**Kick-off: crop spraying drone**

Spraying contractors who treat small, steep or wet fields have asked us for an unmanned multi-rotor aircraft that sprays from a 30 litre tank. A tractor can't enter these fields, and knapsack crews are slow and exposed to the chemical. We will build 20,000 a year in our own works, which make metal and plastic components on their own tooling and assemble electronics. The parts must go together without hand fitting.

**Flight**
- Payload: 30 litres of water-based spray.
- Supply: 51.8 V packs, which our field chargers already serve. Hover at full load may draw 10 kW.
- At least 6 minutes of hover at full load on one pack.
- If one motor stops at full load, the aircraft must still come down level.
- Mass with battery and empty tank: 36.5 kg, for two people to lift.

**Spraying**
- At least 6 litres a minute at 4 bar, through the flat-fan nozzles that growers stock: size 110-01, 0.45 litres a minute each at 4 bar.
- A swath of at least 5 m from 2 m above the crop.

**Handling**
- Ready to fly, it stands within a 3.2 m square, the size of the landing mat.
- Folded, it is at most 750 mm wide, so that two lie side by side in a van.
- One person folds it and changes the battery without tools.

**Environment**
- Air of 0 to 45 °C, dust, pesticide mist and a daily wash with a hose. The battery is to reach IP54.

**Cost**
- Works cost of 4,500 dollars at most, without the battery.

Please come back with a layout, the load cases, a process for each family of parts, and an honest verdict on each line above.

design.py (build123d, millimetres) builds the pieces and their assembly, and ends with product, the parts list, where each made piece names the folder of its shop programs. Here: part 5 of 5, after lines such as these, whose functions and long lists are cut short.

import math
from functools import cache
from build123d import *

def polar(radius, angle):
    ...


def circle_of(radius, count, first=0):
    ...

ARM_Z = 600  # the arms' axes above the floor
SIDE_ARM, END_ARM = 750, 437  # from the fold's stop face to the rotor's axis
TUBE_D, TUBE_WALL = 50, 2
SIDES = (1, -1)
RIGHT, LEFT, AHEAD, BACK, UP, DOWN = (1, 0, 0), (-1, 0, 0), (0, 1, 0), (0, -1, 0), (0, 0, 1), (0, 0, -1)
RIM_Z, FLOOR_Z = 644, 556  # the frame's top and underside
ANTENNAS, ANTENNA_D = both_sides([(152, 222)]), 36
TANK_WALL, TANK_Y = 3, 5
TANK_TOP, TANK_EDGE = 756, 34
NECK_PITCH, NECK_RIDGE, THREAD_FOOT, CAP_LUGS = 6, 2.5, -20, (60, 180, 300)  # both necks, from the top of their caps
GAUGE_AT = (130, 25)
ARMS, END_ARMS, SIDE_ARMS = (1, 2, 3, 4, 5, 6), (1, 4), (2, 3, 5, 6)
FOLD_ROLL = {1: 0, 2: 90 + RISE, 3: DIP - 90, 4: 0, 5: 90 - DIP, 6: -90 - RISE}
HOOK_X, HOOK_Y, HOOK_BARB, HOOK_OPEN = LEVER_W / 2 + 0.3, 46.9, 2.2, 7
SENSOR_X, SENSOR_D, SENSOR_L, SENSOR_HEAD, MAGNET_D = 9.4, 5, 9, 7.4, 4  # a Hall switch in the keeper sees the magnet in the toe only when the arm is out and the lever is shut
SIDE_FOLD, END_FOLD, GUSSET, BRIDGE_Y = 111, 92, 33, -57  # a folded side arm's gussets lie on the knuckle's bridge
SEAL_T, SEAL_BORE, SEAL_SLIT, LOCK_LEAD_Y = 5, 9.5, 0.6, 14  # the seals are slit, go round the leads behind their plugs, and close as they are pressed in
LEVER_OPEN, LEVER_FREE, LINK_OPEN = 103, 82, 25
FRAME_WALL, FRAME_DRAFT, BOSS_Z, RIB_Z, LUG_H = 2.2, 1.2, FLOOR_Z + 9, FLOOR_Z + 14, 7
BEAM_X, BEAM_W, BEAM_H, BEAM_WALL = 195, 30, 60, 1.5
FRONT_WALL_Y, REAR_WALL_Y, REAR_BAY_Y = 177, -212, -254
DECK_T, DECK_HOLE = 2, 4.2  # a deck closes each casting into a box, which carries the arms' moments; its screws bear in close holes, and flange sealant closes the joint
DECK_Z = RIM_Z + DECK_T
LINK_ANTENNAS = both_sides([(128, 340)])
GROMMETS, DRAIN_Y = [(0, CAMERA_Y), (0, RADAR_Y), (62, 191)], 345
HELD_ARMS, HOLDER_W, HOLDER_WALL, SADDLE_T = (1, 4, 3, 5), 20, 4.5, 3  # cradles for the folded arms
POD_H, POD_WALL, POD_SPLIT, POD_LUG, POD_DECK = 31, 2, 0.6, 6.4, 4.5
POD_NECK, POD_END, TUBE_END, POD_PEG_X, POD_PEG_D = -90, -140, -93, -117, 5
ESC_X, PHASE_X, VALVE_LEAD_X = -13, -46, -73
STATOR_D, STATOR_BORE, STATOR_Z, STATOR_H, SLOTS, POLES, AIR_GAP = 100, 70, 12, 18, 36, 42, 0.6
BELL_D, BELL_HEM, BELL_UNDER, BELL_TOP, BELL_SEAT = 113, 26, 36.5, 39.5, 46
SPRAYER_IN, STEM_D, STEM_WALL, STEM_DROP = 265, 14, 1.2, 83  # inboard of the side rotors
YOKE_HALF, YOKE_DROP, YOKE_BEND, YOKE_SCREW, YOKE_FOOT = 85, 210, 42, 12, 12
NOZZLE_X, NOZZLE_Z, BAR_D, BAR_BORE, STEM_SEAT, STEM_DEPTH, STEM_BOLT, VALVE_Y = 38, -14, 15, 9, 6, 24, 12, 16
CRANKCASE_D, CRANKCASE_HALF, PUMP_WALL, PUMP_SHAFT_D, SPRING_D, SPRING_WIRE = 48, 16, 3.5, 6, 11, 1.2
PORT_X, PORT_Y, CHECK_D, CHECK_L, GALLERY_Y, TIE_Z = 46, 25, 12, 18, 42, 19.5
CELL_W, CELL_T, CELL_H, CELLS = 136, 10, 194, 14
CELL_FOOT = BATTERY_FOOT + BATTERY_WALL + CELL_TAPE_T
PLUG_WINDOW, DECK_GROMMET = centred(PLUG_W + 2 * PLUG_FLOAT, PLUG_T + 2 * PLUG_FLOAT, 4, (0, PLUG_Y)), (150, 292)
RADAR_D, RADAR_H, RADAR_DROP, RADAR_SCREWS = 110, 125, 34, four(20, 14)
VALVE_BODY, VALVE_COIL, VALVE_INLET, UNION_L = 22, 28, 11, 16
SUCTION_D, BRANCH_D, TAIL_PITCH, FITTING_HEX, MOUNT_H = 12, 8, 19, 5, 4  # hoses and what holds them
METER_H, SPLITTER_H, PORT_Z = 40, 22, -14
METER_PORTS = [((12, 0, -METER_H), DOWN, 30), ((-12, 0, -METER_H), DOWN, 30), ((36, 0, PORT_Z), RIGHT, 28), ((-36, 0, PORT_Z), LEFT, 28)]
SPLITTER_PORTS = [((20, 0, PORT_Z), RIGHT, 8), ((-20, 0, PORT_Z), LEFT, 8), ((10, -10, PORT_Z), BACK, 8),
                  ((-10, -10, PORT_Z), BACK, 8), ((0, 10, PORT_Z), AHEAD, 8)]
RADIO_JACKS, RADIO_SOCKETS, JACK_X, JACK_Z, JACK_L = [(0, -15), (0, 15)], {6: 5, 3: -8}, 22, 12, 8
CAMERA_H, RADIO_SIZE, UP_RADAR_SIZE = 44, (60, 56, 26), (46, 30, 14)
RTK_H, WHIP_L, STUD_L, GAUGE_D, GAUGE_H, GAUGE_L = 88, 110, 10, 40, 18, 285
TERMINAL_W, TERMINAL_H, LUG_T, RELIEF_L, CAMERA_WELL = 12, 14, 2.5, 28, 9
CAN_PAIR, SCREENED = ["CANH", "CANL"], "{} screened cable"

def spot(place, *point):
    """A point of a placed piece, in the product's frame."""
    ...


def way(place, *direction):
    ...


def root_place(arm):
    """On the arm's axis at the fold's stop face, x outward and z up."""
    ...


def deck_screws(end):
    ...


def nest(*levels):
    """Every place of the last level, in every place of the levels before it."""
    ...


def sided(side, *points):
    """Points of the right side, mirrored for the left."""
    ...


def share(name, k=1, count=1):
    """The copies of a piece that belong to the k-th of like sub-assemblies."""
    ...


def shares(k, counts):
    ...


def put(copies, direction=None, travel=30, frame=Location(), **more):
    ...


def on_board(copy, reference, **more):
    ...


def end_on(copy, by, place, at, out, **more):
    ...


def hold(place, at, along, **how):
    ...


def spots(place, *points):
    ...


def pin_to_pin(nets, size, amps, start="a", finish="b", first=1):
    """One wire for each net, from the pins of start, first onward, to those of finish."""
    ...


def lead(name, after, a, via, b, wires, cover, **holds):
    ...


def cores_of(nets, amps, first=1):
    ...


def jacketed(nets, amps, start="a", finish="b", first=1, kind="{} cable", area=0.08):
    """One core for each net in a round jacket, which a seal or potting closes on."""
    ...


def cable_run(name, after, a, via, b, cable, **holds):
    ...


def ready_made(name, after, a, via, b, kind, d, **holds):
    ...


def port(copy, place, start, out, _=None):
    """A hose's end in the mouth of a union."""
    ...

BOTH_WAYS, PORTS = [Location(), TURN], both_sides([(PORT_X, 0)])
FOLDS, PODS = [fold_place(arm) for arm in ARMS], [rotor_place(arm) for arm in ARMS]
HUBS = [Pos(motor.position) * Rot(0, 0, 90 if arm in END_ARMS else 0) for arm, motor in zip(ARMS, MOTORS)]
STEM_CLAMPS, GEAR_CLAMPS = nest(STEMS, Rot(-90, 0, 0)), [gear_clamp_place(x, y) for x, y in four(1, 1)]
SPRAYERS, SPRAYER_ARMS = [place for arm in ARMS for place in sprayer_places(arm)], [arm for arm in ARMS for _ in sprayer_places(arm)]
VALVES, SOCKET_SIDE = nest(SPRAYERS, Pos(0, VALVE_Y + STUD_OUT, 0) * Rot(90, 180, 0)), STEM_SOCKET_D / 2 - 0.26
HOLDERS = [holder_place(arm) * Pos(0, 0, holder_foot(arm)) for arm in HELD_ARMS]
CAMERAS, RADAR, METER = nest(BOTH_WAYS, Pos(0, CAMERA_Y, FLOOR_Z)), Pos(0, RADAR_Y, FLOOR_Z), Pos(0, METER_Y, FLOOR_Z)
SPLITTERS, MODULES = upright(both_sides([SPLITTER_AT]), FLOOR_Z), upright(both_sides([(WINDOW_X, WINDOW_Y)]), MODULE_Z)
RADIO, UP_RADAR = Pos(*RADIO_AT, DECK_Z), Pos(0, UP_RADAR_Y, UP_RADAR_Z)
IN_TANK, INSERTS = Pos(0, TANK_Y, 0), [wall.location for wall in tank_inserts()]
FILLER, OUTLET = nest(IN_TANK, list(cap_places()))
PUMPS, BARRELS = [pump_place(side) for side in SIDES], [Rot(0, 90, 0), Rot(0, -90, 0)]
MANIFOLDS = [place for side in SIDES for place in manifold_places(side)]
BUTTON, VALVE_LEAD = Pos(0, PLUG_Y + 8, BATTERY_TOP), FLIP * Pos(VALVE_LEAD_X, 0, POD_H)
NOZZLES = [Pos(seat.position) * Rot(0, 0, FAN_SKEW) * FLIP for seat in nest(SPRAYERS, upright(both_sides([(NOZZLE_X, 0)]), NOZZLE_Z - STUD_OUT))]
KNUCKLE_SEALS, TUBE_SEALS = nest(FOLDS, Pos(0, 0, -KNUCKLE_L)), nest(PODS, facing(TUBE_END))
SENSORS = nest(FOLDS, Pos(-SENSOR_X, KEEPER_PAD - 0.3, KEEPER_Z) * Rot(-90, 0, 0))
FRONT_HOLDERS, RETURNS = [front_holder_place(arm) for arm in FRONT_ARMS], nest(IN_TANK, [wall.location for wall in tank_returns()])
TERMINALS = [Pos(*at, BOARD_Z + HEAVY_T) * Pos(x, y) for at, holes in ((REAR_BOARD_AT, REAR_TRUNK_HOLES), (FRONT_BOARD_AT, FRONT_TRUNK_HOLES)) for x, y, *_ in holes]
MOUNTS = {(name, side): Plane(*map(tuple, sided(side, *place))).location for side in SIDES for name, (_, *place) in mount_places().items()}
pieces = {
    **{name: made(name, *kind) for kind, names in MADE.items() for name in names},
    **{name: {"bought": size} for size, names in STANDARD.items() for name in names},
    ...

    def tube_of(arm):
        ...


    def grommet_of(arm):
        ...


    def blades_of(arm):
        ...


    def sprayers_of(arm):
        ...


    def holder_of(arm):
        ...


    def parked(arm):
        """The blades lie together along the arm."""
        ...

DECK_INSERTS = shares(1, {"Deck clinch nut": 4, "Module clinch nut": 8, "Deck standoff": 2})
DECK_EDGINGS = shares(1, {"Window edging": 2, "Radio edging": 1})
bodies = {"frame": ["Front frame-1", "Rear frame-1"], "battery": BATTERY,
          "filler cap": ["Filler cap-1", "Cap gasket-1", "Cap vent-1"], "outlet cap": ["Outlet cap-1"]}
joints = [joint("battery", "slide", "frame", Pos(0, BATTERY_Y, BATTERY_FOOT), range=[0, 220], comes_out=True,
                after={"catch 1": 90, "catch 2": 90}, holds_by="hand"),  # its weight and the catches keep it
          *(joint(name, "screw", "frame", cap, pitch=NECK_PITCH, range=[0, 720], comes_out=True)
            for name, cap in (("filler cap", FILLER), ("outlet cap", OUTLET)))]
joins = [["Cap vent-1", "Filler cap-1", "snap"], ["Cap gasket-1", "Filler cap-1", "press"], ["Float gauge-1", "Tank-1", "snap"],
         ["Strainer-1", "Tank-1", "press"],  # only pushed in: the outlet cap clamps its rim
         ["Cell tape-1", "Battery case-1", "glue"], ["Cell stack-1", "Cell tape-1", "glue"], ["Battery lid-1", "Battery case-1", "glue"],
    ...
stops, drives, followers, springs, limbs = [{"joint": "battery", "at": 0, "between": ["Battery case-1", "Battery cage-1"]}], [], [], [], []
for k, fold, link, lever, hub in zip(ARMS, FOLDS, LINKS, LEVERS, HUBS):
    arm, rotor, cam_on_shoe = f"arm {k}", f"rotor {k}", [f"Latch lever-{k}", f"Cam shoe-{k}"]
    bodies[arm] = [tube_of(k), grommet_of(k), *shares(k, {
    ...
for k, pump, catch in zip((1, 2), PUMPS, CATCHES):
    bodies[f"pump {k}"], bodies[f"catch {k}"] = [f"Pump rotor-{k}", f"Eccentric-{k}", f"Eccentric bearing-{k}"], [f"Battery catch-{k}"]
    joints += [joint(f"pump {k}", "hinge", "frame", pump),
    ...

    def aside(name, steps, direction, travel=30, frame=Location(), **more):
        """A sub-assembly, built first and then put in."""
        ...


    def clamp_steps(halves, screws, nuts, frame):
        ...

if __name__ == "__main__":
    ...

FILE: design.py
    def frame_steps():
        steps = [put("Front frame-1"), put(share("Side beam", 1, 2), BACK, 70), put("Rear frame-1", BACK, 70), put(share("Beam screw", 1, 4), DOWN)]
        for k, foot in enumerate(FRONT_HOLDERS, 1):
            steps += [*(put(share(name, k, 4), RIGHT, 45) for name in ("Beam sleeve", "Beam bolt")), *(put(share(name, k, 4), LEFT, 15) for name in ("Beam washer", "Beam nut")),
                      *(put(share(f"Front holder {name}", k, 2), BACK, 50, foot) for name in ("sleeve", "screw")), put(f"Front holder-{k}", AHEAD, 20, foot),
                      put(share("Front holder nut", k, 2), path=[way(foot, 0, 11, 0), way(foot, 0, 0, 20)])]
        steps += [put(share("Rivet nut", 1, 2), UP), put(shares(1, {"Frame grommet": 3, "Pump lead grommet": 1}), DOWN),
                  put(share("Leg socket", 1, 4), DOWN), put(share("Socket screw", 1, 16), DOWN),
                  put("Battery cage-1", DOWN), put(share("Cage screw", 1, 4), DOWN, 15)]
        for k in (1, 2):
            steps += aside(f"skid {k}", [put(f"Landing frame-{k}"), put(share("Skid pad", k, 2), along=f"Landing frame-{k}")], DOWN, 50)
        steps += [put(share("Leg bolt", 1, 4), RIGHT, 50), put(share("Leg nut", 1, 4), LEFT, 15), put("Crossbar-1", AHEAD, 40), put("Crossbar-2", BACK, 40)]
        for k, clamp in enumerate(GEAR_CLAMPS, 1):
            steps += clamp_steps([f"Gear clamp left-{k}", f"Gear clamp right-{k}"], share("Gear clamp screw", k, 3), share("Gear clamp nut", k, 3), clamp)
        for k, (arm, foot) in enumerate(zip(HELD_ARMS, HOLDERS), 1):
            steps += [put(f"Holder screw-{k}", DOWN, 45, foot), put(holder_of(arm).replace("holder", "saddle washer"), UP, 25, foot),
                      put(holder_of(arm), UP, 25, foot), put(f"Holder nut-{k}", path=[way(foot, 0, 0, 15), way(foot, 0, 20, 0)])]
        for k, fold in zip(ARMS, FOLDS):
            steps += [put(f"Knuckle-{k}", UP, 20, fold), put(share("Knuckle screw", k, 4), UP, 45, fold)]
        steps += [put(f"Tie mount-{k}", UP, 10, place) for k, place in enumerate(MOUNTS.values(), 1)]
        power = [put("Power board-1"), put(shares(1, {"Battery plug": 1, "Trunk terminal": 2}), UP), put("Plug gasket-1", UP)]
        return [*steps, put(shares(1, {"Board standoff": 4, "Board mount": 4}), UP, 95),
                *aside("distribution board", [put("Distribution board-1"), put(share("Trunk terminal", 2, 2), UP)], UP, 60),
                *aside("power board", power, UP, 60), put(share("Board screw", 1, 8), UP, 65), put(share("Terminal screw", 1, 4), UP, 50),
                put(shares(1, {"Camera": 2, "Flow meter": 1, "Splitter": 2}), DOWN, 20), put(shares(1, {"Camera screw": 4, "Plumbing screw": 6}), DOWN, 170)]

    def motor_steps(k):
        (outer_low, outer_high), (inner_low, inner_high) = share("Bearing outer ring", k, 2), share("Bearing inner ring", k, 2)
        bell = [put(f"Motor bell-{k}"), put(f"Motor shaft-{k}", UP, 45), put(f"Magnet ring-{k}", DOWN)]
        return [put(f"Motor base-{k}"), put([outer_high, inner_high], DOWN, 40),
                put([f"Bearing spacer-{k}", f"Shaft spacer-{k}"], DOWN), put([outer_low, inner_low], DOWN),
                put([f"Stator stack-{k}", f"Stator winding-{k}"], UP, 35), *aside(f"bell {k}", bell, UP, 35),
                put(f"Wave washer-{k}", DOWN), put(f"Retainer washer-{k}", DOWN), put(f"Retainer screw-{k}", DOWN)]

    def arm_steps(k):
        fold = FOLDS[k - 1]
        mount = [put(f"Motor mount-{k}"), put(f"Phase grommet-{k}", UP), *aside(f"motor {k}", motor_steps(k), UP), put(share("Motor screw", k, 4), DOWN, 40)]
        shell = [put(f"Controller case-{k}"), put(grommet_of(k), DOWN), put(share("Thermal pad", k, 2), UP, 35)]
        case = [put(f"Controller board-{k}"), *aside(f"shell {k}", shell, DOWN, 35), put(share("Controller screw", k, 4), UP, 35)]  # the bare board takes its leads first
        lever = [put(f"Latch lever-{k}"), put(f"Lock magnet-{k}", BACK, 10, fold), put(f"Lever pivot-{k}", RIGHT, 29, fold), put(f"Latch spring stack-{k}", BACK, 20, fold)]
        tube = [put(tube_of(k)), put(f"Lever keeper-{k}", DOWN, 125, fold), put(f"Lock sensor-{k}", AHEAD, 35, fold)]
        steps = [put(f"Arm root-{k}"), put(f"Cam shoe-{k}", UP, 10, fold), *aside(f"tube {k}", tube, UP, 55, fold), put(f"Tube seal-{k}", UP, 10, fold)]
        for side, bush, rivet in zip(SIDES, share("Hinge bush", k, 2), share("Root rivet", k, 2)):
            steps.append(put([bush, rivet], (side, 0, 0), 15, fold))
        steps += [*aside(f"mount {k}", mount, UP), put(f"Pod gasket-{k}", DOWN), *aside(f"case {k}", case, DOWN), put(share("Pod screw", k, 6), DOWN)]
        if k in END_ARMS:
            n = END_ARMS.index(k) + 1
            steps += [put(f"Spray yoke-{n}", DOWN), put(share("Yoke sleeve", n, 2), DOWN), put(share("Yoke screw", n, 2), DOWN)]
        else:
            n = SIDE_ARMS.index(k) + 1
            steps += [put(f"Spray stem-{n}", DOWN),
                      *clamp_steps(share("Stem clamp", n, 2), share("Stem clamp screw", n, 3), share("Stem clamp nut", n, 3), STEM_CLAMPS[n - 1])]
        for n in sprayers_of(k):
            body = SPRAYERS[n - 1]
            sprayer = [put(f"Nozzle body-{n}"), put(f"Gallery plug-{n}", RIGHT, 12, body)]
            for copy, nut, seat in ((f"Solenoid valve-{n}", len(NOZZLES) + n, VALVES[n - 1]), *((f"Nozzle-{m}", m, NOZZLES[m - 1]) for m in (2 * n - 1, 2 * n))):
                sprayer += aside(f"stud {nut}", [put(copy), put(f"Sealing nut-{nut}", DOWN, 15, seat)], UP, 12, seat)
            steps += [*aside(f"sprayer {n}", sprayer, DOWN), put(f"Sprayer bolt-{n}", RIGHT, 30, body), put(f"Sprayer nut-{n}", LEFT, 12, body)]
        built, hung = aside(f"arm {k}", steps, UP, 80, fold)  # its plugs go through the open knuckle, and the slit seal follows them
        return [built, put(f"Knuckle seal-{k}", UP, 30, fold), hung, put(f"Hinge pin-{k}", RIGHT, 75, fold),
                put(f"Hinge washer-{k}", LEFT, 18, fold), put(f"Hinge nut-{k}", LEFT, 18, fold),
                put(f"Barrel nut-{k}", RIGHT, 22, fold),
                {"group": f"lever {k}", "steps": lever}, put(f"@lever {k}", path=[way(fold, -3, 0, 0), way(fold, 0, 0, 1), way(fold, 0, 32, 0)]),
                put(f"Latch screw-{k}", UP, 172, fold), put(f"Pivot set screw-{k}", RIGHT, 12, fold)]

    def propeller_steps(k):
        plates, washers = share("Clamp plate", k, 2), share("Friction washer", k, 4)
        steps = [put(plates[0]), put([f"Clamp spacer-{k}", *washers[0::2]], UP), put(blades_of(k), UP), put(washers[1::2], UP), put(plates[1], UP),
                 put(share("Blade screw", k, 2), UP, 35), put(share("Blade nut", k, 2), DOWN)]
        return [*aside(f"propeller {k}", steps, UP), put(share("Propeller screw", k, 4), UP, 35)]

    def pump_steps(k):
        pump = PUMPS[k - 1]
        steps = [put(f"Pump body-{k}"), put([f"Pump stator-{k}", f"Pump rotor-{k}"], DOWN, 25, pump), put(share("Pump motor screw", k, 4), UP, 40, pump),
                 put(f"Eccentric-{k}", UP, 25, pump), put(f"Eccentric bearing-{k}", UP, 25, pump), put(f"Eccentric circlip-{k}", UP, 25, pump)]
        ends = (("Suction fitting", "Suction damper"), ("Delivery fitting", "Relief valve"))
        for n, barrel, manifold, (fitting, guard) in zip((2 * k - 1, 2 * k), nest(pump, BARRELS), MANIFOLDS[2 * k - 2:], ends):
            steps += [put(f"{name}-{n}", UP, 60, barrel) for name in ("Plunger seal", "Seal retaining ring", "Plunger", "Plunger spring", "Barrel plug")]
            steps += [put(share("Check valve", n, 2), DOWN, 15, manifold), put(f"Pump manifold-{n}", DOWN, 15, manifold),
                      put(f"{fitting}-{k}", RIGHT, 12, manifold), put(f"{guard}-{k}", LEFT, 12, manifold)]
        steps += [put(share("Tie bolt", k, 4), DOWN, 95), put(share("Tie nut", k, 4), UP, 10)]
        return [*aside(f"pump {k}", steps, DOWN, 20, pump), put(share("Pump screw", k, 4), DOWN, 12, pump)]

    def tank_steps():
        pumps = [put("Pump bracket-1"), *(put(share("Pump clinch nut", k, 4), UP, 10, PUMPS[k - 1]) for k in (1, 2)), *pump_steps(1), *pump_steps(2)]
        steps = [put("Tank-1"), *(put(f"Tank insert-{k}", UP, 12, wall) for k, wall in enumerate(INSERTS, 1)), put("Float gauge-1", UP, GAUGE_L + 5),
                 *(put(f"Return union-{k}", UP, 12, wall) for k, wall in enumerate(RETURNS, 1)),
                 put("Strainer-1", DOWN, 75), put("Outlet cap-1", DOWN, lead=NECK_PITCH, at=spot(OUTLET, 0, 0, 0)), put(share("Pump mount", 1, 4), DOWN),
                 *aside("pumps", pumps, DOWN, 60), put(share("Pump mount screw", 1, 4), DOWN)]
        return [*aside("tank", steps, UP, 400),
                *(put(f"{name}-{k}", UP, 45, wall) for name in ("Tank sleeve", "Tank screw") for k, wall in enumerate(INSERTS[:4], 1)),
                *aside("cap", [put("Filler cap-1"), put("Cap gasket-1", DOWN), put("Cap vent-1", UP)], UP, lead=NECK_PITCH, at=spot(FILLER, 0, 0, 0))]

    def cover_steps():
        deck = [put("Deck-1"), put(DECK_INSERTS, DOWN), put(shares(1, {"Module mount": 8, "Hood gasket": 1, "Deck grommet": 1}), UP), put(DECK_EDGINGS, UP),
                put(shares(1, {"Spray board": 1, "Flight board": 1, "Radio": 1, "Upward radar": 1, "Compass antenna": 1, "Satellite antenna": 1}), UP),
                put(share("Module cover", 1, 2), UP), put(share("Well gasket", 1, 2), UP),
                put(shares(1, {"Module screw": 8, "Upward radar screw": 2}), UP), put([*share("Radio screw", 1, 2), *share("Antenna nut", 2, 2)], DOWN)]
        radar = [put("Radar-1"), put("Radar bracket-1", UP), put(share("Radar screw", 1, 4), UP, 45)]
        return [*aside("radar", radar, DOWN), put(share("Radar bracket screw", 1, 4), DOWN, 170),
                put(share("Link antenna", 1, 2), DOWN, 20), put(share("Antenna nut", 1, 2), UP, 90),
                *aside("deck", deck, UP), *aside("rear deck", [put("Rear deck-1"), put(share("Deck clinch nut", 2, 4), DOWN)], UP),
                put(share("Deck screw", 1, len(deck_screws(1) + deck_screws(-1))), UP), put("Hood-1", UP, 140),
                put("Tail cover-1", UP), put(shares(1, {"Hood screw": 4, "Tail screw": 4}), UP, 60)]

    def battery_steps():
        lid = [put("Battery lid-1"), put(["Battery handle-1", "Power button-1"], UP, 35), put(share("Handle washer", 1, 2), DOWN, 65),
               put([*share("Handle screw", 1, 2), "Button nut-1"], DOWN, 65)]
        board = [put("Battery board-1"), put("Battery socket-1", DOWN),
                 *aside("sink", [put("Battery sink-1"), put("Battery thermal pad-1", UP)], DOWN), put(share("Sink screw", 1, 2), UP)]
        steps = [put("Battery case-1"), put("Cell tape-1", UP, 230), put("Cell stack-1", UP, 230), *aside("battery board", board, UP, 50),
                 put(shares(1, {"Battery board screw": 2, "Stack screw": 2}), UP), *aside("lid", lid, UP), put(share("Lid screw", 1, 4), UP, 80)]
        return [*aside("battery", steps, UP, 330), *(put(share(name, 1, 2), UP) for name in ("Battery catch", "Catch washer", "Catch screw"))]

    # Supply rails
    #   VBAT     51.8 V, 200 A in hover: cell stack and its fuse, main switch on the battery board (its button cuts every drive), blades, power board, trunk, distribution board
    #   +36V     5 A from the distribution board, 3.5 A used: spray board, which drives both pumps and makes its own 12 V for the flow meter and 3.3 V for the gauge
    #   Four 1 A converters on the distribution board, each behind its own fuse:
    #   +12V        0.15 A used: flight board alone
    #   +12V_RF     0.25 A used: radio; through a diode it is also the flight board's second supply
    #   +12V_RADAR  0.77 A used: all-round radar; through a diode it also runs the 36 V converter's controller, which can do without it
    #   +12V_AUX    0.8 A used, through a resettable fuse for each branch: both cameras, upward radar and compass
    # Each arm's harness takes VBAT (33 A in hover, 60 A at peak, behind a 70 A fuse) and CAN to its controller. That drives the motor and,
    # from a fused branch of its own 12 V, the spray valves and the arm's lock sensor.
    HERE, LAST_ARM = Location(), "Pivot set screw-6"

    def on_mount(name, side, d=BRANCH_D):
        return hold(MOUNTS[name, side], (0, 0, MOUNT_H + d / 2), RIGHT, tie=f"Tie mount-{list(MOUNTS).index((name, side)) + 1}")

    def arm_wiring(k):
        fold, pod, controller = FOLDS[k - 1], PODS[k - 1], f"Controller board-{k}"
        board, first = "Distribution board-1" if k in (1, 2, 6) else "Power board-1", 3 if k in END_ARMS else 5 if k in (2, 3) else 7
        side, reach, plugged = -1 if k in (2, 3) else 1, (END_ARM if k in END_ARMS else SIDE_ARM) + TUBE_END, {"after": f"Hinge nut-{k}"}
        corner = sided(side, (160, -286, ARM_Z), (182, -260, ARM_Z)) if k in (3, 5) else []
        power, bus = (110, 135) if corner else {1: (66, 110), 4: (60, 105)}.get(k, (112, 160))
        slack = spots(fold, (0, -8, 10), *((*polar(16, 90 * n - 90), 40 + n * (reach - 100) / 6)
                                           for n in range(7)))  # a lazy coil in the tube pays out as the arm folds
        yield {"name": f"Arm {k}", "after": f"Pod gasket-{k}",
               "ends": {"power": on_board(board, f"J{first}", **plugged), "bus": on_board(board, f"J{first + 1}", **plugged),
                        "supply": on_board(controller, "J1", after=controller), "can": on_board(controller, "J3")},
               "holds": {"knuckle": hold(KNUCKLE_SEALS[k - 1], (0, 0, SEAL_T / 2), UP, by=f"Knuckle seal-{k}"),
                         "tube": hold(TUBE_SEALS[k - 1], (0, 0, SEAL_T / 2), DOWN, by=f"Tube seal-{k}")},
               "runs": [["power", power, *corner, "knuckle"], ["bus", bus, *corner[1:], "knuckle"],
                        {"via": ["knuckle", reach + 80, *slack, "tube"], "cover": "braid"}, ["tube", 69, "supply"], ["tube", 70, "can"]],
               "wires": [[f"ARM{k}>VBAT", "power.2", "supply.1", "AWG10 silicone red", 33], ["GND", "power.1", "supply.2", "AWG10 silicone black", 33]],
               "cables": [jacketed(CAN_PAIR, 0.05, "bus", "can", kind=SCREENED)]}
        links = POD_H + STATOR_Z - 4.5
        tails = {str(n): spot(pod, PHASE_X + x, y, links) for n, (x, y) in enumerate(circle_of(2.7, 3), 1)}
        yield {"name": f"Motor {k}", "after": f"Pod gasket-{k}", "runs": [["a", 102, "grommet", 8.5, "b"]], "wires": pin_to_pin("UVW", "AWG12 silicone", 36),
               "holds": {"grommet": hold(pod, (PHASE_X, 0, POD_H - POD_WALL / 2), UP, by=f"Phase grommet-{k}")},
               "ends": {"a": on_board(controller, "J2", by="bullet", amps=60, mm2=4), "b": end_on(f"Stator winding-{k}", "lead", pod, (PHASE_X, 0, links), DOWN, pins=tails)}}
        core = spots(fold, *((0, 0, z) for z in range(reach - 70, 170, -80)))  # inside the coil
        yield cable_run(f"Lock {k}", f"Pod gasket-{k}", on_board(controller, "J5", fitted_in_place=True), [80, "seal", reach - 98, *core],
                        end_on(f"Lock sensor-{k}", "lead", SENSORS[k - 1], (0, 0, -SENSOR_L), DOWN), jacketed(["+12V_OUT", "GND", "LOCK"], 0.01),
                        seal=hold(TUBE_SEALS[k - 1], (0, LOCK_LEAD_Y, SEAL_T / 2), UP, by=f"Tube seal-{k}"))
        coils = {f"coil {n}": end_on(f"Solenoid valve-{n}", "lead", VALVES[n - 1], (0, 12, VALVE_BODY + 18), AHEAD) for n in sprayers_of(k)}
        cables = [jacketed(["+12V_OUT", f"VALVE{n}"], 0.25, "plug", coil, 2 * n - 1) for n, coil in enumerate(coils, 1)]
        holds = {"grommet": hold(pod, (VALVE_LEAD_X, 0, POD_WALL / 2 - POD_H), DOWN, by=grommet_of(k))}
        if k in END_ARMS:
            holds |= {"fork": hold(pod, (VALVE_LEAD_X, 0, -50), DOWN),
                      **{f"leg {coil}": hold(pod, (-STEM_D / 2 - 1.3, side * YOKE_HALF, -135), DOWN, tie=f"Spray yoke-{END_ARMS.index(k) + 1}")
                         for side, coil in zip(SIDES, coils)}}
            runs = [["plug", 56, "grommet", 20, "fork"], *(["fork", 148, f"leg {coil}", 115, coil] for coil in coils)]
        else:
            left = -1 if FOLD_ROLL[k] > 0 else 1
            holds |= {"tie": hold(pod, (-180, 20.3 * left, 17), LEFT, tie=tube_of(k))}  # on a folded rear arm the lead lies in the cradle's mouth
            runs = [["plug", 56, "grommet", 149, *spots(pod, (-100, 12 * left, -45), (-145, 32 * left, -12)), "tie", 148, *coils]]
        yield {"name": f"Valves {k}", "after": f"Pod gasket-{k}", "ends": {"plug": on_board(controller, "J4"), **coils},
               "holds": holds, "runs": runs, "cables": cables}

    def lugs(k):
        """The trunk's two ring lugs on a board's terminals."""
        plus, minus = (spot(terminal, 0, 0, TERMINAL_H) for terminal in TERMINALS[2 * k - 2:2 * k])
        return end_on(f"Trunk terminal-{2 * k - 1}", "ring M6", HERE, tuple((Vector(plus) + Vector(minus)) / 2), LEFT, row=UP, pins={"1": plus, "2": minus})

    def trunk(laid_as, name, side, a, b, tails, d, *conductors):
        """It lies in a side beam, bedded in sealant where it leaves each frame."""
        z = RIM_Z - BEAM_H + BEAM_WALL + 6.8 + d / 2
        return laid_as(name, "Board screw-1", a, [tails[0], "rear", 104, "tail", 383, "nose", 100, "front", tails[1]], b, *conductors,
                       rear=on_mount("rear wall", side, d), tail=hold(HERE, (side * BEAM_X, REAR_WALL_Y + 2, z), AHEAD, by="glue", on="Rear frame-1"),
                       front=on_mount("front wall", side, d), nose=hold(HERE, (side * BEAM_X, FRONT_WALL_Y - 4, z), AHEAD, by="glue", on="Front frame-1"))

    def body_wiring():
        hub, bus, radio_face = "Distribution board-1", ["GND", *CAN_PAIR], RADIO_SIZE[1] / 2
        radio = {pins: end_on("Radio-1", f"JST GH {pins}", RADIO, (x, radio_face, JACK_Z), AHEAD, row=RIGHT) for pins, x in RADIO_SOCKETS.items()}
        decked = {"after": "Deck screw-1"}
        yield trunk(lead, "Trunk", -1, lugs(1), lugs(2), (66, 70), 17.5, pin_to_pin(["VBAT", "GND"], "AWG4 silicone", 103), "braid")
        yield trunk(cable_run, "Signal trunk", 1, on_board("Power board-1", "J9"), on_board(hub, "J2"), (94, 88), 3.4,
                    jacketed(["+12V_CAM2", *bus, "VIDEO2"], 0.25, kind=SCREENED))
        for k, socket in enumerate((on_board(hub, "J9"), on_board("Power board-1", "J10")), 1):
            yield cable_run(f"Camera {k}", "Camera screw-1", socket, [110, spot(CAMERAS[k - 1], 0, 0, 14), "grommet", 10],
                            end_on(f"Camera-{k}", "lead", CAMERAS[k - 1], (0, 0, -CAMERA_WELL), UP), jacketed([f"+12V_CAM{k}", "GND", f"VIDEO{k}"], 0.25),
                            grommet=hold(CAMERAS[k - 1], (0, 0, FRAME_WALL / 2), DOWN, by=f"Frame grommet-{2 * k - 1}"))
        yield cable_run("Radar", "Radar bracket screw-1", on_board(hub, "J10"), [95, [35, 320, 600], [22, 312, 579], "grommet", 35],
                        end_on("Radar-1", "lead", RADAR, (0, 0, -RADAR_DROP), UP), jacketed(["+12V_RADAR", *bus], 0.75),
                        grommet=hold(RADAR, (0, 0, FRAME_WALL / 2), DOWN, by="Frame grommet-2"))
        yield cable_run("Flight module", LAST_ARM, on_board(hub, "J11"), [108, [-80, 325, RIM_Z]],
                        on_board("Flight board-1", "J1", **decked), jacketed(["+12V", *bus, "+12V_RF", "+12V_AUX"], 0.3))
        yield cable_run("Spray module", LAST_ARM, on_board(hub, "J12"), [103, [55, 328, RIM_Z]],
                        on_board("Spray board-1", "J1", **decked), jacketed(["+36V", *bus], 3.5, area=0.34))
        yield cable_run("Radio", LAST_ARM, on_board(hub, "J13"), [92, [0, 280, RIM_Z]], {**radio[6], **decked},
                        jacketed(["+12V_RF", *bus, "VIDEO1", "VIDEO2"], 0.25))
        yield cable_run("Serial link", "Radio screw-1", on_board("Flight board-1", "J3"), [106, [-40, 292, 678]], radio[3], jacketed(["GND", "TX", "RX"], 0.01))
        yield cable_run("Upward radar", "Radio screw-1", on_board("Flight board-1", "J2", keyed="label"), [68],
                        end_on("Upward radar-1", "lead", UP_RADAR, (-8, -UP_RADAR_SIZE[1] / 2, 10), BACK), jacketed(["+12V_UP", *bus], 0.25))
        yield cable_run("Compass", "Radio screw-1", on_board("Flight board-1", "J4", keyed="label", fitted_in_place=True),
                        [110, [-60, 322, 662], [-44, 320, RIM_Z - 6], "middle", 100, "side", 115],
                        end_on("Compass antenna-1", "lead", Pos(*ANTENNAS[0]), (0, 3, DECK_Z - STUD_L), DOWN), jacketed(["+12V_MAG", *bus], 0.03),
                        **{name: hold(HERE, (x, 304, RIM_Z - 1.4), RIGHT, by="tape", on="Deck-1") for name, x in (("middle", 0), ("side", 100))})
        for k, (side, antenna) in enumerate(zip(SIDES, ("Compass antenna-1", "Satellite antenna-1")), 1):
            yield ready_made(f"Satellite antenna {k}", "Radio screw-1",
                             end_on(antenna, "lead", HERE, (*ANTENNAS[k - 1], DECK_Z - STUD_L), DOWN), [100, "tape", 130],
                             end_on("Radio-1", "SMA", RADIO, (*RADIO_JACKS[k - 1], -JACK_L), DOWN, keyed="colour bands"), "coax", 1.8,
                             tape=hold(HERE, (side * 85, 202, RIM_Z - 1), (-side, 0, 0), by="tape", on="Deck-1"))
            yield ready_made(f"Link antenna {k}", "Antenna nut-1", end_on(f"Link antenna-{k}", "lead", HERE, (*LINK_ANTENNAS[k - 1], FLOOR_Z + STUD_L), UP),
                             [200, *sided(side, (62, 337, RIM_Z - 4), (26, 312, DECK_Z + JACK_Z))],
                             end_on("Radio-1", "SMA", RADIO, (side * JACK_X, radio_face + JACK_L, JACK_Z), AHEAD, keyed="colour bands", **decked), "coax", 1.8)
        pumps = {}
        for k, pump in enumerate(PUMPS, 1):  # each pump unplugs under the tank
            manifold, above = f"Pump manifold-{2 * k}", Pos(MANIFOLDS[2 * k - 1].position)
            pumps[f"pump {k}"] = end_on(manifold, "M8 3", above, (0, 60, 14), AHEAD, keyed="length", mates=f"Pump lead {k}.b")
            yield cable_run(f"Pump lead {k}", f"Pump screw-{4 * k}", end_on(f"Pump stator-{k}", "lead", pump, (0, 22, -CRANKCASE_HALF - 3), AHEAD, row=AHEAD),
                            [72, spot(above, 0, -14, 16), "tie", 23], end_on(manifold, "M8 3", above, (0, 60, 14), BACK, mates=f"Pumps.pump {k}"),
                            jacketed([f"{phase}{k}" for phase in "UVW"], 1.7, area=0.34), tie=hold(above, (0, 8, BAR_D / 2 + 2), BACK, tie=manifold))
        runs = [["drive", 161, [85, 330, RIM_Z], "floor", 143, [85, 200, 580], "grommet", 37, "fork", 48, "meter"],
                ["flow", 148, [105, 326, RIM_Z], "floor"], ["fork", 200, "pump 1"], ["fork", 255, "pump 2"]]
        yield {"name": "Pumps", "after": "Tank screw-4", "runs": runs,
               "ends": {"drive": on_board("Spray board-1", "J2", fitted_in_place=True, **decked), "flow": on_board("Spray board-1", "J3", **decked),
                        "meter": end_on("Flow meter-1", "lead", METER, (28, -4, -METER_H), DOWN), **pumps},
               "holds": {"floor": on_mount("floor", 1, 6), "fork": hold(HERE, (*GROMMETS[2], FLOOR_Z - 36), DOWN),
                         "grommet": hold(HERE, (*GROMMETS[2], FLOOR_Z + FRAME_WALL / 2), DOWN, by="Pump lead grommet-1")},
               "cables": [jacketed(["+12V", "GND", "FLOW1", "FLOW2"], 0.1, "flow", "meter"),
                          *(jacketed([f"{phase}{k}" for phase in "UVW"], 1.7, "drive", f"pump {k}", 3 * k - 2, area=0.34) for k in (1, 2))]}
        yield cable_run("Gauge", "Radio screw-1", on_board("Spray board-1", "J4"),
                        [110, [114, 324, RIM_Z], [134, 310, RIM_Z - 18], "grommet", 120, [138, 255, 658], [134, 222, 649], "deck", 59, "face", 112, [GAUGE_AT[0], 153, TANK_TOP - 8], "top", 34],
                        end_on("Float gauge-1", "M8 3", IN_TANK * Pos(*GAUGE_AT, TANK_TOP), (0, 14, 10.5), AHEAD, **decked),
                        jacketed(["+3V3", "GND", "LEVEL"], 0.01, kind="white {} cable"),
                        grommet=hold(HERE, (*DECK_GROMMET, RIM_Z + DECK_T / 2), UP, by="Deck grommet-1"),
                        deck=hold(HERE, (GAUGE_AT[0] + 4, 188, DECK_Z + 1.4), BACK, by="tape", on="Deck-1"),
                        face=hold(HERE, (GAUGE_AT[0], 164, 690), UP, by="tape", on="Tank-1", **decked),
                        top=hold(HERE, (GAUGE_AT[0], 105, TANK_TOP + 1.4), BACK, by="tape", on="Tank-1", **decked))
        taps = ["NTC", *(f"CELL{k}" for k in range(CELLS, 0, -1)), "GND"]
        yield cable_run("Cell taps", "Stack screw-1", on_board("Battery board-1", "J3"), [46],
                        end_on("Cell stack-1", "lead", HERE, (128, -217, CELL_FOOT + CELL_H + 4), UP, row=AHEAD),
                        {"kind": f"ribbon {len(taps)}-way", "from": "a", "to": "b", "cores": cores_of(taps, 0.1)})
        yield cable_run("Button", "Stack screw-1", on_board("Battery board-1", "J4"), [100, [-26, -270, 700], [-12, -284, 684]],
                        end_on("Power button-1", "lead", BUTTON, (0, 0, -14), DOWN),
                        jacketed(["GND", "KEY", "BUTTON", "LAMP"], 0.01))

    def plumbing(k, side):
        """One side's pump feeds, through its channel of the meter, that side's four sprayers."""
        def hose(name, a, via, b, **holds):
            return ready_made(f"{name} hose {k}", "Tank screw-4", a, via, b, "white PU hose 8x6", BRANCH_D, **holds)

        def on_tube(arm, angle, along):
            """A tie round an arm, so far from its root; the hose lies at this angle from the top, toward the arm's left."""
            top, left = polar((TUBE_D + BRANCH_D) / 2, angle)
            return hold(root_place(arm), (along, left, top), RIGHT, tie=tube_of(arm))

        def valve(n):
            return port(f"Solenoid valve-{n}", VALVES[n - 1], (0, VALVE_BODY / 2, VALVE_INLET), AHEAD)

        def to_side_arm(name, arm, start, via, **holds):
            angle = -145 if FOLD_ROLL[arm] > 0 else 145
            return hose(name, start, [*via, "root", 131, "middle", 131, "stem", 112], valve(*sprayers_of(arm)), **holds,
                        root=on_tube(arm, angle, 160), middle=on_tube(arm, angle, 290), stem=on_tube(arm, angle, 420))

        def to_end_arm(name, arm, start, via, **holds):
            left = -side if arm == 1 else side
            past_pin, past_pod = spot(root_place(arm), 0, 56 * left, -42), spots(PODS[arm - 1], (-140, 34 * left, 24), (-55, 76 * left, -30))
            return hose(name, start, [*via, past_pin, "root", 92, "neck", 320, *past_pod], valve(sprayers_of(arm)[left < 0]), **holds,
                        root=on_tube(arm, 65 * left, 155), neck=on_tube(arm, 40 * left, 245))

        outer, inner, rear_outer, rear_inner, front = (port(f"Splitter-{k}", SPLITTERS[k - 1], *SPLITTER_PORTS[n]) for n in (k - 1, 2 - k, k + 1, 4 - k, 4))
        suction, delivery = (port(f"{name} fitting-{k}", manifold, (PORT_X + 20 + FITTING_HEX, 0, 0), RIGHT)
                             for name, manifold in zip(("Suction", "Delivery"), MANIFOLDS[2 * k - 2:]))
        loop = spots(IN_TANK * BOTH_WAYS[k - 1], (-3, -30, 295), (-10, -105, 280), (35, -150, 277))
        yield ready_made(f"Suction hose {k}", "Pump mount screw-1", port("Strainer-1", OUTLET, (0, side * TAIL_PITCH / 2, 3.5), UP),
                         [300, *loop], suction, "black PU hose 12x8", SUCTION_D)
        yield ready_made(f"Return hose {k}", "Pump mount screw-1", port(f"Relief valve-{k}", MANIFOLDS[2 * k - 1], (-PORT_X - 20 - RELIEF_L, 0, 0), LEFT),
                         [135, *sided(side, (72, -150, 402))], port(f"Return union-{k}", RETURNS[k - 1], (0, 0, 3), UP), "white PU hose 8x6", BRANCH_D)
        yield hose("Delivery", delivery, [218], port("Flow meter-1", METER, *METER_PORTS[k - 1]))
        yield hose("Meter", port("Flow meter-1", METER, *METER_PORTS[k + 1]), [89], inner)
        yield to_end_arm("Nose", 1, front, [178, *sided(side, (135, 264, 540), (80, 286, 542)), "nose", 266], nose=on_mount("nose", side))
        yield to_side_arm("Front", 6 if side > 0 else 2, outer, [222])
        yield to_side_arm("Rear", 5 if side > 0 else 3, rear_outer, [140, "first", 146, "second", 145, *sided(side, (184, -180, 550)), "hip", 245],
                          first=on_mount("outer 1", side), second=on_mount("outer 2", side), hip=on_mount("hip", side))
        yield to_end_arm("Tail", 4, rear_inner, [128, "first", 146, "second", 170, *sided(side, (174, -200, 540)), "cage",
                                                 132, *sided(side, (115, -266, 540)), "tail", 285],
                         first=on_mount("inner 1", side), second=on_mount("inner 2", side), cage=on_mount("cage", side), tail=on_mount("tail", side))

    harnesses = [*(harness for k in ARMS for harness in arm_wiring(k)), *body_wiring(), *plumbing(1, 1), *plumbing(2, -1)]

    TURNS = {f"rotor {k}": 720 if k % 2 else -720 for k in ARMS}
    product = {
        "name": "Six-rotor crop spraying drone, 30 litres",
        "yearly": 20000,
        "pieces": pieces, "bodies": bodies, "joins": joins, "joints": joints, "stops": stops, "followers": followers, "springs": springs, "limbs": limbs, "drives": drives,
        "tools": [{"on": "Tank-1", "at": [0, TANK_Y, ARM_Z], "payload_kg": 30}],
        "balances": True,
        "carries": [{"on": ["Tank-1"], "newtons": 295}],
        "order": [*frame_steps(), *(step for k in ARMS for step in arm_steps(k)), *tank_steps(), *cover_steps(),
                  *(step for k in ARMS for step in propeller_steps(k)), *battery_steps()],
        "harnesses": harnesses,
        "show": [{"move": {**TURNS, "pump 1": 360, "pump 2": 360}, "seconds": 2.2, "steady": True},
                 {"move": {name: TURNS.get(name, 0) + angle for k in ARMS for name, angle in parked(k).items()}, "seconds": 0.7},
                 {"move": {f"hook {k}": HOOK_OPEN for k in ARMS}, "seconds": 0.2},
                 {"move": {f"latch lever {k}": LEVER_FREE for k in ARMS}, "seconds": 0.3},
                 {"move": {name: angle for k in ARMS for name, angle in ((f"latch link {k}", LINK_OPEN), (f"hook {k}", 0))}, "seconds": 0.3},
                 {"move": {"arm 1": END_FOLD, "arm 4": END_FOLD, "arm 3": SIDE_FOLD, "arm 5": SIDE_FOLD}, "seconds": 1.2},
                 {"move": {"arm 2": SIDE_FOLD, "arm 6": SIDE_FOLD}, "seconds": 1.2}],
        "spec": {"size": [2858, 2685, 790], "grams": 36500, "volts": 51.8, "watts": 10000,
                 "loads": [{"on": f"Motor bell-{k}", "newtons": 183, "way": UP, "at": spot(HUBS[k - 1], 0, 0, BELL_SEAT)} for k in (1, 6)],  # full thrust
                 "flows": [{"of": "water", "bar": 0, "in": spot(FILLER, 0, 0, -15), "out": spot(OUTLET, 0, TAIL_PITCH / 2, UNION_L), "bore": 7},
                           {"of": "water", "bar": 4, "in": spot(MANIFOLDS[0], PORT_X + 38, 0, 0), "out": spot(MANIFOLDS[1], PORT_X + 38, 0, 0), "bore": 5},
                           {"of": "water", "bar": 4, "in": spot(VALVES[0], 0, VALVE_BODY, VALVE_INLET),
                            "out": spot(SPRAYERS[0], NOZZLE_X, 0, -31), "bore": 3}]}}
